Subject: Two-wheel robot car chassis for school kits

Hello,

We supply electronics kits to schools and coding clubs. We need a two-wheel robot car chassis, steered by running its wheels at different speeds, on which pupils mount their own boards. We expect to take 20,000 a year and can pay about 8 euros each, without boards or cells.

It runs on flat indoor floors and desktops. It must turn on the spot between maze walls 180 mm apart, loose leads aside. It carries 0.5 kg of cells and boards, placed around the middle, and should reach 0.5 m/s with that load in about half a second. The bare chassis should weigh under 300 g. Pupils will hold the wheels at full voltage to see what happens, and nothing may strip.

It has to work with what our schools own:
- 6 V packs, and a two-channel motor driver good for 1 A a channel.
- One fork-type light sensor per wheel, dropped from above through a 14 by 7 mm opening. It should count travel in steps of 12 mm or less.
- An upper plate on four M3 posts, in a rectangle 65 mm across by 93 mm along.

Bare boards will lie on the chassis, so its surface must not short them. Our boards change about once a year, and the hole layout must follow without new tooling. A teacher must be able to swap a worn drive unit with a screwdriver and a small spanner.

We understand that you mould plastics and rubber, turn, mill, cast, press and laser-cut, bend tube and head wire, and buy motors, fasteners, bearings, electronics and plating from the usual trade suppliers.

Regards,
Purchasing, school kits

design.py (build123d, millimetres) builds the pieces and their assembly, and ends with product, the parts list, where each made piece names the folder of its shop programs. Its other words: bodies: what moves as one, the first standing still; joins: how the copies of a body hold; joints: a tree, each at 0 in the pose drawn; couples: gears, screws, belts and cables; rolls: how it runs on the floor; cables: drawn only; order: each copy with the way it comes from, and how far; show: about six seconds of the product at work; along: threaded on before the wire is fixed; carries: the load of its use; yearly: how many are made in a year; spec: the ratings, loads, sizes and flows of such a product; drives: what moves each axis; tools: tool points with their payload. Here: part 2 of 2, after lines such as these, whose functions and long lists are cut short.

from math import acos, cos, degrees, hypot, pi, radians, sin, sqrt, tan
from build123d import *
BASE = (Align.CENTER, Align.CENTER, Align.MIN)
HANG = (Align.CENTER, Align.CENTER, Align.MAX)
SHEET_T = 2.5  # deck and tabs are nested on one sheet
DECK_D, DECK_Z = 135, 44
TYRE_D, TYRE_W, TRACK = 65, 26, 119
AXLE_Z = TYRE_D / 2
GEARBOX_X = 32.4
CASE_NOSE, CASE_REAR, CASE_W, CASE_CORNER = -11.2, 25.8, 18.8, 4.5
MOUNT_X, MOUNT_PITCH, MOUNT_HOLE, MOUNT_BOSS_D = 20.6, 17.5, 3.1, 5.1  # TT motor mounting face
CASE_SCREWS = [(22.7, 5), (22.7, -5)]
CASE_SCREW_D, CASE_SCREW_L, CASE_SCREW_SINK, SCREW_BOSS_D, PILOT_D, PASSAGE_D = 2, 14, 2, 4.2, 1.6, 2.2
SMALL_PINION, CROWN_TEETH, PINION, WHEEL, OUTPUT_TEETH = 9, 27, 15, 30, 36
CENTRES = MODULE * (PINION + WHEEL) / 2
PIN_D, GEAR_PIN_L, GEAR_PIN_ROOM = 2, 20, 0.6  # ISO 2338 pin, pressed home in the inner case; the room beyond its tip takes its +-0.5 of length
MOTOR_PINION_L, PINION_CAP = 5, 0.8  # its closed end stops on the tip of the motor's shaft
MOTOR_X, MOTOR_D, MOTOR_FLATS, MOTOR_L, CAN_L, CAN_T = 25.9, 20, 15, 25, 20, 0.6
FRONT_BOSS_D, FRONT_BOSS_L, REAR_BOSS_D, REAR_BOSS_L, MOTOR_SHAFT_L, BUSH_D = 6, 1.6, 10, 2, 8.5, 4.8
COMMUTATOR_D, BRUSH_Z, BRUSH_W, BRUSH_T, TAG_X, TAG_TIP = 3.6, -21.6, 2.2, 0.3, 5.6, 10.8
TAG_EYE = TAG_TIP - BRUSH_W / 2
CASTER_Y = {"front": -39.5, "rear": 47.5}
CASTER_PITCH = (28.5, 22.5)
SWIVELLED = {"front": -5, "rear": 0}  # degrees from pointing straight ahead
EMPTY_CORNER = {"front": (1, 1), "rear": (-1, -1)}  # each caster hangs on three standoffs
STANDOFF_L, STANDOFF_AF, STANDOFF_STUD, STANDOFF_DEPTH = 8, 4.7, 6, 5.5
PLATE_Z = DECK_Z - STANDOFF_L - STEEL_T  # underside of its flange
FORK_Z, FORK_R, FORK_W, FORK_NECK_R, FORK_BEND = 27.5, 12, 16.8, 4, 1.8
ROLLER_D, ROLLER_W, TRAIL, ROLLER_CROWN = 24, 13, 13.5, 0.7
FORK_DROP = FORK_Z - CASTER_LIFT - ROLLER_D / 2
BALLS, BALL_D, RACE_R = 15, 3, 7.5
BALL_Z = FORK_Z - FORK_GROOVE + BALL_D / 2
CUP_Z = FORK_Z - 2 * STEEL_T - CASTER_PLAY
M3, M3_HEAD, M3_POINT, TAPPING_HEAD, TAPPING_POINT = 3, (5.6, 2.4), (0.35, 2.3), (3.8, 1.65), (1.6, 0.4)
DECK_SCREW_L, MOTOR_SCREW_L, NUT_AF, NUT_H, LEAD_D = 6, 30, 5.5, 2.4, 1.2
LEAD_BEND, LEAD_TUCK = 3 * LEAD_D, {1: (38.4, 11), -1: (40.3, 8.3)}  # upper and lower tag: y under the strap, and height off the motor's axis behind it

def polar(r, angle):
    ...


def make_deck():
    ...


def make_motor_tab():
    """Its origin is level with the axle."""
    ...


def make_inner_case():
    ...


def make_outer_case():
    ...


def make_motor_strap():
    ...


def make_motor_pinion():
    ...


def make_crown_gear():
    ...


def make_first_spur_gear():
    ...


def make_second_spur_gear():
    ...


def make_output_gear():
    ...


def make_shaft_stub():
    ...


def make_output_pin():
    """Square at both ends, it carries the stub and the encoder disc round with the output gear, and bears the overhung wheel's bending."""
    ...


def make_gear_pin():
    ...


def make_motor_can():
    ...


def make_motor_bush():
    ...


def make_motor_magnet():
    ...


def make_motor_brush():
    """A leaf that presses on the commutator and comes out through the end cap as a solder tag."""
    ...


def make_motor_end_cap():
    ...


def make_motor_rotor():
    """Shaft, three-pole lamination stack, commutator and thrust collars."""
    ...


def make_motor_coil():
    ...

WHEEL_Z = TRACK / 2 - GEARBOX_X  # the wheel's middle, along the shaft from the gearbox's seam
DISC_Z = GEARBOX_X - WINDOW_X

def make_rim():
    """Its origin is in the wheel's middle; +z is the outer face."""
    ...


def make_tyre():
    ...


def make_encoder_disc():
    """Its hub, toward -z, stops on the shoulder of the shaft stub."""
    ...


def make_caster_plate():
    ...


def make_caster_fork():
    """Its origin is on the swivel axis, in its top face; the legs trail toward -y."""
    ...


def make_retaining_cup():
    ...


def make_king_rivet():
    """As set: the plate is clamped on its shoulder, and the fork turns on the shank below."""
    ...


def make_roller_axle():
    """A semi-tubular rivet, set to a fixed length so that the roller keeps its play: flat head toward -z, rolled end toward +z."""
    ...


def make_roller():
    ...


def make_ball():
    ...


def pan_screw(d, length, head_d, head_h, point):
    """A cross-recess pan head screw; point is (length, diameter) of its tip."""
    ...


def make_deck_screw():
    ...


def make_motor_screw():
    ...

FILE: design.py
def make_case_screw():
    return pan_screw(CASE_SCREW_D, CASE_SCREW_L, *TAPPING_HEAD, TAPPING_POINT)


def make_nut():
    with BuildPart() as nut:
        Cylinder(NUT_AF / 2 + 0.5, NUT_H, align=BASE)
        chamfer(nut.edges().filter_by(GeomType.CIRCLE), 0.45)
        with BuildSketch():
            RegularPolygon(NUT_AF / 2, 6, major_radius=False)
        extrude(amount=NUT_H, mode=Mode.INTERSECT)
        Hole(M3 / 2)
    return nut.part


def make_standoff():
    with BuildPart() as standoff:
        Cylinder(M3 / 2, STANDOFF_STUD, align=HANG)
        chamfer(standoff.edges().sort_by(Axis.Z)[0], 0.35)
        with BuildSketch():
            RegularPolygon(STANDOFF_AF / 2, 6, major_radius=False)
        extrude(amount=STANDOFF_L)
        with Locations((0, 0, STANDOFF_L)):
            Hole(M3 / 2, STANDOFF_DEPTH)
    return standoff.part


# ---------------------------------------------------------------- assembly

SIDES = {"left": 1, "right": -1}
GEARBOXES = [Plane((s * GEARBOX_X, 0, AXLE_Z), x_dir=(0, 1, 0), z_dir=(s, 0, 0)).location for s in SIDES.values()]  # the same unit, turned over on the right
MOTORS = [box * Plane((MOTOR_X, 0, 0), x_dir=(0, 1, 0), z_dir=(-1, 0, 0)).location for box in GEARBOXES]
UPRIGHT = [box * Rot(0, 0, 90 - 90 * s) for box, s in zip(GEARBOXES, SIDES.values())]
CASTERS = [Pos(0, y, 0) for y in CASTER_Y.values()]
FORKS = [at * Rot(0, 0, angle) for at, angle in zip(CASTERS, SWIVELLED.values())]
ROLLERS = [at * Location((0, -TRAIL, FORK_Z - FORK_DROP), (0, -90, 0)) for at in FORKS]
STANDOFFS = [Pos(i * CASTER_PITCH[0] / 2, y + j * CASTER_PITCH[1] / 2) for end, y in CASTER_Y.items() for i in (1, -1) for j in (1, -1) if (i, j) != EMPTY_CORNER[end]]
BOLTS = [box * Pos(MOUNT_X, s * MOUNT_PITCH / 2) for box in GEARBOXES for s in (1, -1)]
CLAMPED = CASE_W / 2 + SHEET_T
OVER = Rot(180, 0, 0)

if __name__ == "__main__":
    deck, tab, inner_case, outer_case, strap = make_deck(), make_motor_tab(), make_inner_case(), make_outer_case(), make_motor_strap()
    pinion, crown, first_spur, second_spur = make_motor_pinion(), make_crown_gear(), make_first_spur_gear(), make_second_spur_gear()
    output_gear, stub, output_pin, gear_pin = make_output_gear(), make_shaft_stub(), make_output_pin(), make_gear_pin()
    can, bush, magnet, brush = make_motor_can(), make_motor_bush(), make_motor_magnet(), make_motor_brush()
    end_cap, rotor, coil = make_motor_end_cap(), make_motor_rotor(), make_motor_coil()
    rim, tyre, disc = make_rim(), make_tyre(), make_encoder_disc()
    plate, fork, cup, king_rivet = make_caster_plate(), make_caster_fork(), make_retaining_cup(), make_king_rivet()
    axle, roller, ball, standoff = make_roller_axle(), make_roller(), make_ball(), make_standoff()
    deck_screw, motor_screw, case_screw, nut = make_deck_screw(), make_motor_screw(), make_case_screw(), make_nut()
    assembly = Compound(children=[
        Pos(0, 0, DECK_Z) * deck,  # Deck-1
        *[Plane((s * (GEARBOX_X + k * (CASE_W + SHEET_T) / 2), MOUNT_X, AXLE_Z), x_dir=(0, 1, 0), z_dir=(1, 0, 0)).location * tab for s in SIDES.values() for k in (-1, 1)],  # Motor tab
        *[box * OVER * inner_case for box in GEARBOXES],  # Inner case
        *[box * outer_case for box in GEARBOXES],  # Outer case
        *[box * Pos(x, y, CASE_W / 2 - CASE_SCREW_SINK) * case_screw for box in GEARBOXES for x, y in CASE_SCREWS],  # Case screw
        *[box * strap for box in GEARBOXES],  # Motor strap
        *[box * Pos(CENTRES, 0, -GEAR_PIN_L / 2) * gear_pin for box in GEARBOXES],  # Gear pin
        *[box * Pos(CENTRES, 0) * crown for box in GEARBOXES],  # Crown gear
        *[box * Rot(0, 0, 180) * first_spur for box in GEARBOXES],  # First spur gear
        *[box * Pos(CENTRES, 0) * second_spur for box in GEARBOXES],  # Second spur gear
        *[box * output_gear for box in GEARBOXES],  # Output gear
        *[box * output_pin for box in GEARBOXES],  # Output pin
        *[box * OVER * stub for box in GEARBOXES],  # Shaft stub
        *[motor * Location((0, 0, MOTOR_SHAFT_L + PINION_CAP - MOTOR_PINION_L), (0, 0, 90)) * pinion for motor in MOTORS],  # Motor pinion
        *[motor * can for motor in MOTORS],  # Motor can
        *[motor * bush for motor in MOTORS],  # Motor bush
        *[motor * Rot(0, 0, a) * magnet for motor in MOTORS for a in (-45, 135)],  # Motor magnet
        *[motor * end_cap for motor in MOTORS],  # Motor end cap
        *[motor * Location((0, 0, BRUSH_Z), (0, a, 0)) * brush for motor in MOTORS for a in (0, 180)],  # Motor brush
        *[motor * rotor for motor in MOTORS],  # Motor rotor
        *[motor * Rot(0, 0, 120 * k) * coil for motor in MOTORS for k in range(3)],  # Motor coil
        *[bolt * Pos(0, 0, CLAMPED) * motor_screw for bolt in BOLTS],  # Motor screw
        *[bolt * Pos(0, 0, -CLAMPED) * OVER * nut for bolt in BOLTS],  # Nut
        *[box * Pos(0, 0, -DISC_Z) * OVER * disc for box in GEARBOXES],  # Encoder disc
        *[hub * Pos(0, 0, WHEEL_Z) * rim for hub in UPRIGHT],  # Rim
        *[hub * Pos(0, 0, WHEEL_Z) * tyre for hub in UPRIGHT],  # Tyre
        *[at * Pos(0, 0, PLATE_Z) * plate for at in CASTERS],  # Caster plate
        *[at * Pos(0, 0, FORK_Z) * fork for at in FORKS],  # Caster fork
        *[at * Rot(0, 0, 360 * k / BALLS) * Pos(RACE_R, 0, BALL_Z) * ball for at in CASTERS for k in range(BALLS)],  # Ball
        *[at * Pos(0, 0, CUP_Z) * cup for at in CASTERS],  # Retaining cup
        *[at * Pos(0, 0, CUP_Z) * king_rivet for at in CASTERS],  # King rivet
        *[at * axle for at in ROLLERS],  # Roller axle
        *[at * roller for at in ROLLERS],  # Roller
        *[at * Pos(0, 0, DECK_Z - STANDOFF_L) * standoff for at in STANDOFFS],  # Standoff
        *[at * Pos(0, 0, DECK_Z + SHEET_T) * deck_screw for at in STANDOFFS],  # Deck screw
        *[at * Pos(0, 0, PLATE_Z) * OVER * nut for at in STANDOFFS],  # Nut
    ])


# ---------------------------------------------------------------- product

MOTOR = "130 size brushed DC motor 6 V 1.5 W, 9600 rpm, 1 A stalled"
STALL = 0.12  # N m at the wheel
YELLOW, WHITE, BLACK, PAPER = "#f5c814 plastic", "#f1efe6 plastic", "#1d1d1f plastic", "#c9a05e plastic"
UP, DOWN, REAR = [0, 0, 1], [0, 0, -1], [0, 1, 0]


def made(name, material, finish, **more):
    return {name: {"folder": name.lower().replace(" ", "_"), "material": material, "finish": finish, **more}}


def copies(name, n, each):
    """The copies of a piece that belong to gearmotor or caster n."""
    return [f"{name}-{each * (n - 1) + k + 1}" for k in range(each)]


def put(names, way, travel):
    return {"put": [names] if isinstance(names, str) else names, "from": way, "travel": travel}


def lead(side, tag, colour, way):
    """From the eye of a solder tag, round a loop and under the motor strap, which takes any pull; then rearward to its loose end."""
    eye_x, eye_y, x = side * (GEARBOX_X - TAG_EYE), MOTOR_X - BRUSH_Z, side * (GEARBOX_X - (MOTOR_FLATS + LEAD_D) / 2)
    y, out = LEAD_TUCK[tag]
    eye_z, loop_z, bend_z, out_z = (AXLE_Z + tag * h for h in (TAG_X, TAG_X + (eye_y - y) / 2, LEAD_BEND - out, -out))
    tuck = [([eye_x, eye_y, eye_z], [0, 0, tag]), ([(eye_x + x) / 2, (eye_y + y) / 2, loop_z], [0, -1, 0]), ([x, y, eye_z], [0, 0, -tag]),
            ([x, y, bend_z], [0, 0, -tag]), ([x, y + LEAD_BEND, out_z], REAR), ([x, DECK_D / 2 - 4, out_z], REAR)]
    loose = [(p, list((Vector(after) - Vector(before)).normalized())) for before, p, after in zip([tuck[-1][0], *way], way, way[1:] + way[-1:])]
    return {"d": LEAD_D, "finish": f"{colour} plastic", "through": [["frame", p, heading] for p, heading in tuck + loose]}


bodies, joins, joints, couples, drives, order = {"frame": ["Deck-1"]}, [], [], [], [], []
fitting, wheels_on = [], []
for n, (side, s) in enumerate(SIDES.items(), 1):
    out, inward, x = [s, 0, 0], [-s, 0, 0], s * GEARBOX_X
    stator = [f"Motor can-{n}", f"Motor bush-{n}", f"Motor end cap-{n}", *copies("Motor magnet", n, 2), *copies("Motor brush", n, 2)]
    armature = [f"Motor rotor-{n}", *copies("Motor coil", n, 3)]
    bodies |= {f"{side} wheel": [f"{piece}-{n}" for piece in ("Rim", "Tyre", "Output gear", "Output pin", "Shaft stub", "Encoder disc")],
               f"{side} second gear": [f"Second spur gear-{n}"], f"{side} first gear": [f"First spur gear-{n}"],
               f"{side} crown": [f"Crown gear-{n}"], f"{side} rotor": [*armature, f"Motor pinion-{n}"]}
    joins += [[f"{a}-{n}", f"{b}-{n}", how] for a, b, how in (
        ("Gear pin", "Inner case", "press"), ("Output pin", "Shaft stub", "press"), ("Output pin", "Output gear", "press"), ("Motor pinion", "Motor rotor", "press"),
        ("Motor strap", "Inner case", "snap"), ("Motor strap", "Outer case", "snap"), ("Encoder disc", "Shaft stub", "press"), ("Rim", "Output gear", "press"), ("Tyre", "Rim", "press"))]
    joints += [{"name": f"{side} {part}", "type": "hinge", "on": "frame", "moves": f"{side} {part}", "at": [x, y, AXLE_Z], "axis": axis} for part, y, axis in (
        ("wheel", 0, [1, 0, 0]), ("second gear", CENTRES, [1, 0, 0]), ("first gear", 0, [1, 0, 0]), ("crown", CENTRES, [1, 0, 0]), ("rotor", MOTOR_X, REAR))]
    couples += [{"follows": f"{side} {follows}", "drive": f"{side} {drive}", "ratio": ratio, "between": [f"{a}-{n}", f"{b}-{n}"]} for follows, drive, ratio, a, b in (
        ("second gear", "wheel", -OUTPUT_TEETH / SMALL_PINION, "Second spur gear", "Output gear"),
        ("first gear", "second gear", -WHEEL / PINION, "First spur gear", "Second spur gear"),
        ("crown", "first gear", -WHEEL / PINION, "Crown gear", "First spur gear"),
        ("rotor", "crown", s * CROWN_TEETH / SMALL_PINION, "Motor pinion", "Crown gear"))]
    # At 6 V the motor gives 3.9 mN m stalled and 9600 rpm free: 0.12 N m and 200 rpm at the wheel.
    drives.append({"joint": f"{side} wheel", "by": [f"Motor can-{n}", f"Motor rotor-{n}"], "rated": 0.078, "peak": STALL, "speed": 1200})
    order += [
        {"group": f"{side} motor", "steps": [{"put": stator + armature}, put(f"Motor pinion-{n}", [0, -1, 0], 8)]},
        {"group": f"{side} gearmotor", "steps": [
            {"put": [f"Inner case-{n}"]}, put(f"Gear pin-{n}", out, 25), put(f"Shaft stub-{n}", out, 30), put(f"Output pin-{n}", out, 30),
            put(f"Crown gear-{n}", out, 25), put(f"First spur gear-{n}", out, 25), put(f"Second spur gear-{n}", out, 20), put(f"Output gear-{n}", out, 15),
            put(f"Outer case-{n}", out, 25), put(copies("Case screw", n, 2), out, 20), put(f"@{side} motor", REAR, 25), put(f"Motor strap-{n}", REAR, 30),
            put(f"Encoder disc-{n}", inward, 12)]},
        {"group": f"{side} tyred wheel", "steps": [{"put": [f"Rim-{n}"]}, put(f"Tyre-{n}", out, 30)]}]
    fitting += [put(copies("Motor tab", n, 2), UP, 35), put(f"@{side} gearmotor", DOWN, 30), put(copies("Motor screw", n, 2), out, 35),
                *[{"put": [name], "path": [[-8 * s, 0, 0], [0, 0, -30]]} for name in sorted(copies("Nut", n, 2), reverse=s > 0)]]
    wheels_on.append(put(f"@{side} tyred wheel", out, 15))
for n, (end, y) in enumerate(CASTER_Y.items(), 1):
    across = [*polar(1, radians(SWIVELLED[end])), 0]
    bodies |= {f"{end} fork": [f"Caster fork-{n}", f"Roller axle-{n}"], f"{end} roller": [f"Roller-{n}"]}
    joins += [[f"King rivet-{n}", f"Caster plate-{n}", "stake"], [f"Roller axle-{n}", f"Caster fork-{n}", "stake"]]
    joints += [{"name": f"{end} swivel", "type": "hinge", "on": "frame", "moves": f"{end} fork", "at": [0, y, FORK_Z], "axis": UP},
               {"name": f"{end} roller", "type": "hinge", "on": f"{end} fork", "moves": f"{end} roller", "at": list(ROLLERS[n - 1].position), "axis": across}]
    order.append({"group": f"{end} caster", "steps": [
        {"put": [f"King rivet-{n}"]}, put(f"Retaining cup-{n}", UP, 12), put(f"Caster fork-{n}", UP, 30),
        *[put(copies("Ball", n, BALLS)[k::3], UP, 10) for k in range(3)], put(f"Caster plate-{n}", UP, 12),
        put(f"Roller-{n}", DOWN, 25), put(f"Roller axle-{n}", across, 30), put(copies("Standoff", n, 3), UP, 12), put([f"Nut-{3 * n + k}" for k in (2, 3, 4)], DOWN, 35)]})
    fitting += [put(f"@{end} caster", DOWN, 40), put(copies("Deck screw", n, 3), UP, 15)]

product = {
    "name": "Two-wheel acrylic robot car chassis",
    "yearly": 20000,
    "pieces": {
        **made("Deck", "acrylic", PAPER), **made("Motor tab", "acrylic", PAPER),  # the brown protective paper stays on
        **made("Inner case", "ABS", YELLOW), **made("Outer case", "ABS", YELLOW), **made("Motor strap", "TPU", "clear", flexible=True),
        **made("Motor pinion", "acetal (POM)", WHITE), **made("Crown gear", "PA6", WHITE), **made("First spur gear", "acetal (POM)", WHITE),
        **made("Second spur gear", "PA6", WHITE), **made("Output gear", "acetal (POM)", WHITE), **made("Shaft stub", "acetal (POM)", WHITE),
        **made("Output pin", "bolt steel 23MnB4", "zinc steel"),
        **made("Rim", "ABS", YELLOW), **made("Tyre", "TPE", "black rubber"), **made("Encoder disc", "ABS", BLACK),
        **made("Caster plate", "steel DC01", "zinc steel"), **made("Caster fork", "steel DC01", "zinc steel"), **made("Retaining cup", "steel DC01", "zinc steel"),
        **made("King rivet", "cold-heading steel C10C", "zinc steel", set=True), **made("Roller axle", "cold-heading steel C10C", "zinc steel", set=True),
        **made("Roller", "ABS", "#f4f3ee plastic"),
        "Motor can": {"bought": MOTOR, "material": "steel", "finish": "zinc steel", "grams": 6.3},
        "Motor bush": {"bought": MOTOR, "material": "bronze", "finish": "brass", "grams": 0.2},
        "Motor magnet": {"bought": MOTOR, "material": "ferrite", "finish": "dark grey paint", "grams": 1.9},
        "Motor end cap": {"bought": MOTOR, "material": "PA6", "finish": BLACK, "grams": 0.7},
        "Motor brush": {"bought": MOTOR, "material": "phosphor bronze", "finish": "brass", "grams": 0.08},
        "Motor rotor": {"bought": MOTOR, "material": "steel", "finish": "steel", "grams": 4.6},
        "Motor coil": {"bought": MOTOR, "material": "copper", "finish": "copper", "grams": 0.6},
        "Gear pin": {"bought": f"ISO2338 {PIN_D}x{GEAR_PIN_L}"},
        "Case screw": {"bought": f"TAPPING {CASE_SCREW_D}x{CASE_SCREW_L}", "finish": "blackened steel"},
        "Motor screw": {"bought": f"ISO7045 M3x{MOTOR_SCREW_L}", "finish": "zinc steel"},
        "Deck screw": {"bought": f"nylon pan head screw, cross recess, M3 x {DECK_SCREW_L}", "material": "PA6", "finish": WHITE, "grams": 0.1, "threads": [  # steel heads would short bare boards through the caster plates
            {"male": True, "d": 3, "pitch": 0.5, "from": [0, 0, 0], "to": [0, 0, -DECK_SCREW_L]}]},
        "Nut": {"bought": "ISO4032 M3", "finish": "zinc steel"},
        "Ball": {"bought": f"BALL {BALL_D}"},
        "Standoff": {"bought": f"brass hex standoff, male-female, M3 x {STANDOFF_L} + {STANDOFF_STUD}", "material": "brass", "finish": "brass", "grams": 1.3, "threads": [
            {"male": True, "d": 3, "pitch": 0.5, "from": [0, 0, 0], "to": [0, 0, -STANDOFF_STUD]},
            {"male": False, "d": 3, "pitch": 0.5, "from": [0, 0, STANDOFF_L], "to": [0, 0, STANDOFF_L - STANDOFF_DEPTH]}]},
    },
    "bodies": bodies, "joins": joins, "joints": joints, "couples": couples, "drives": drives,
    # It is for flat indoor floors: its two rigid casters bridge a change of grade of over 3 degrees, or a step of over 1.4 mm.
    "rolls": {"along": [0, -1, 0], "wheels": [["left wheel", "Tyre-1"], ["right wheel", "Tyre-2"], ["front roller", "Roller-1"], ["rear roller", "Roller-2"]]},
    # The kit has no supply, switch or board: the user adds 6 V, 2 A cells, a switch that stops the drives, and a dual H-bridge.
    # Left motor: 6 V, 0.19 A running, 1 A stalled, from bridge channel A by a red and a black 26 AWG lead.
    # Right motor: the same, from channel B. The encoder discs are read by the user's fork sensors in the cross windows.
    "cables": [
        lead(1, -1, "red", [[17, 91, 20], [9, 111, 18], [-3, 140, 21], [-11, 172, 12]]),
        lead(1, 1, "black", [[33, 113, 14], [28, 152, 8], [7, 176, 6]]),
        lead(-1, -1, "red", [[-22, 94, 18], [-24, 116, 10], [-21, 140, 6], [-9, 176, 16]]),
        lead(-1, 1, "black", [[-31, 88, 13], [-47, 117, 8], [-74, 126, 19], [-84, 129, 24]])],
    "order": [*order, {"put": ["Deck-1"]}, *fitting, *wheels_on],
    "show": [{"move": {"roll": -140}, "seconds": 1.6},
             {"move": {"roll": -100, "front swivel": 185, "rear swivel": -180}, "seconds": 0.8},
             {"move": {"roll": 140}, "seconds": 2},
             {"move": {"roll": 100, "front swivel": 5, "rear swivel": 0}, "seconds": 0.8},
             {"move": {"roll": 0}, "seconds": 1}],
    "tools": [{"on": "Deck-1", "at": [0, 0, DECK_Z + SHEET_T], "payload_kg": 0.5}],
    "carries": [{"on": ["Deck-1"], "newtons": 5}],
    "spec": {"grams": 240, "volts": 6, "size": [TRACK + TYRE_W, DECK_D, TYRE_D], "loads": [{"joint": f"{side} wheel", "newton_metres": STALL} for side in SIDES]},
}
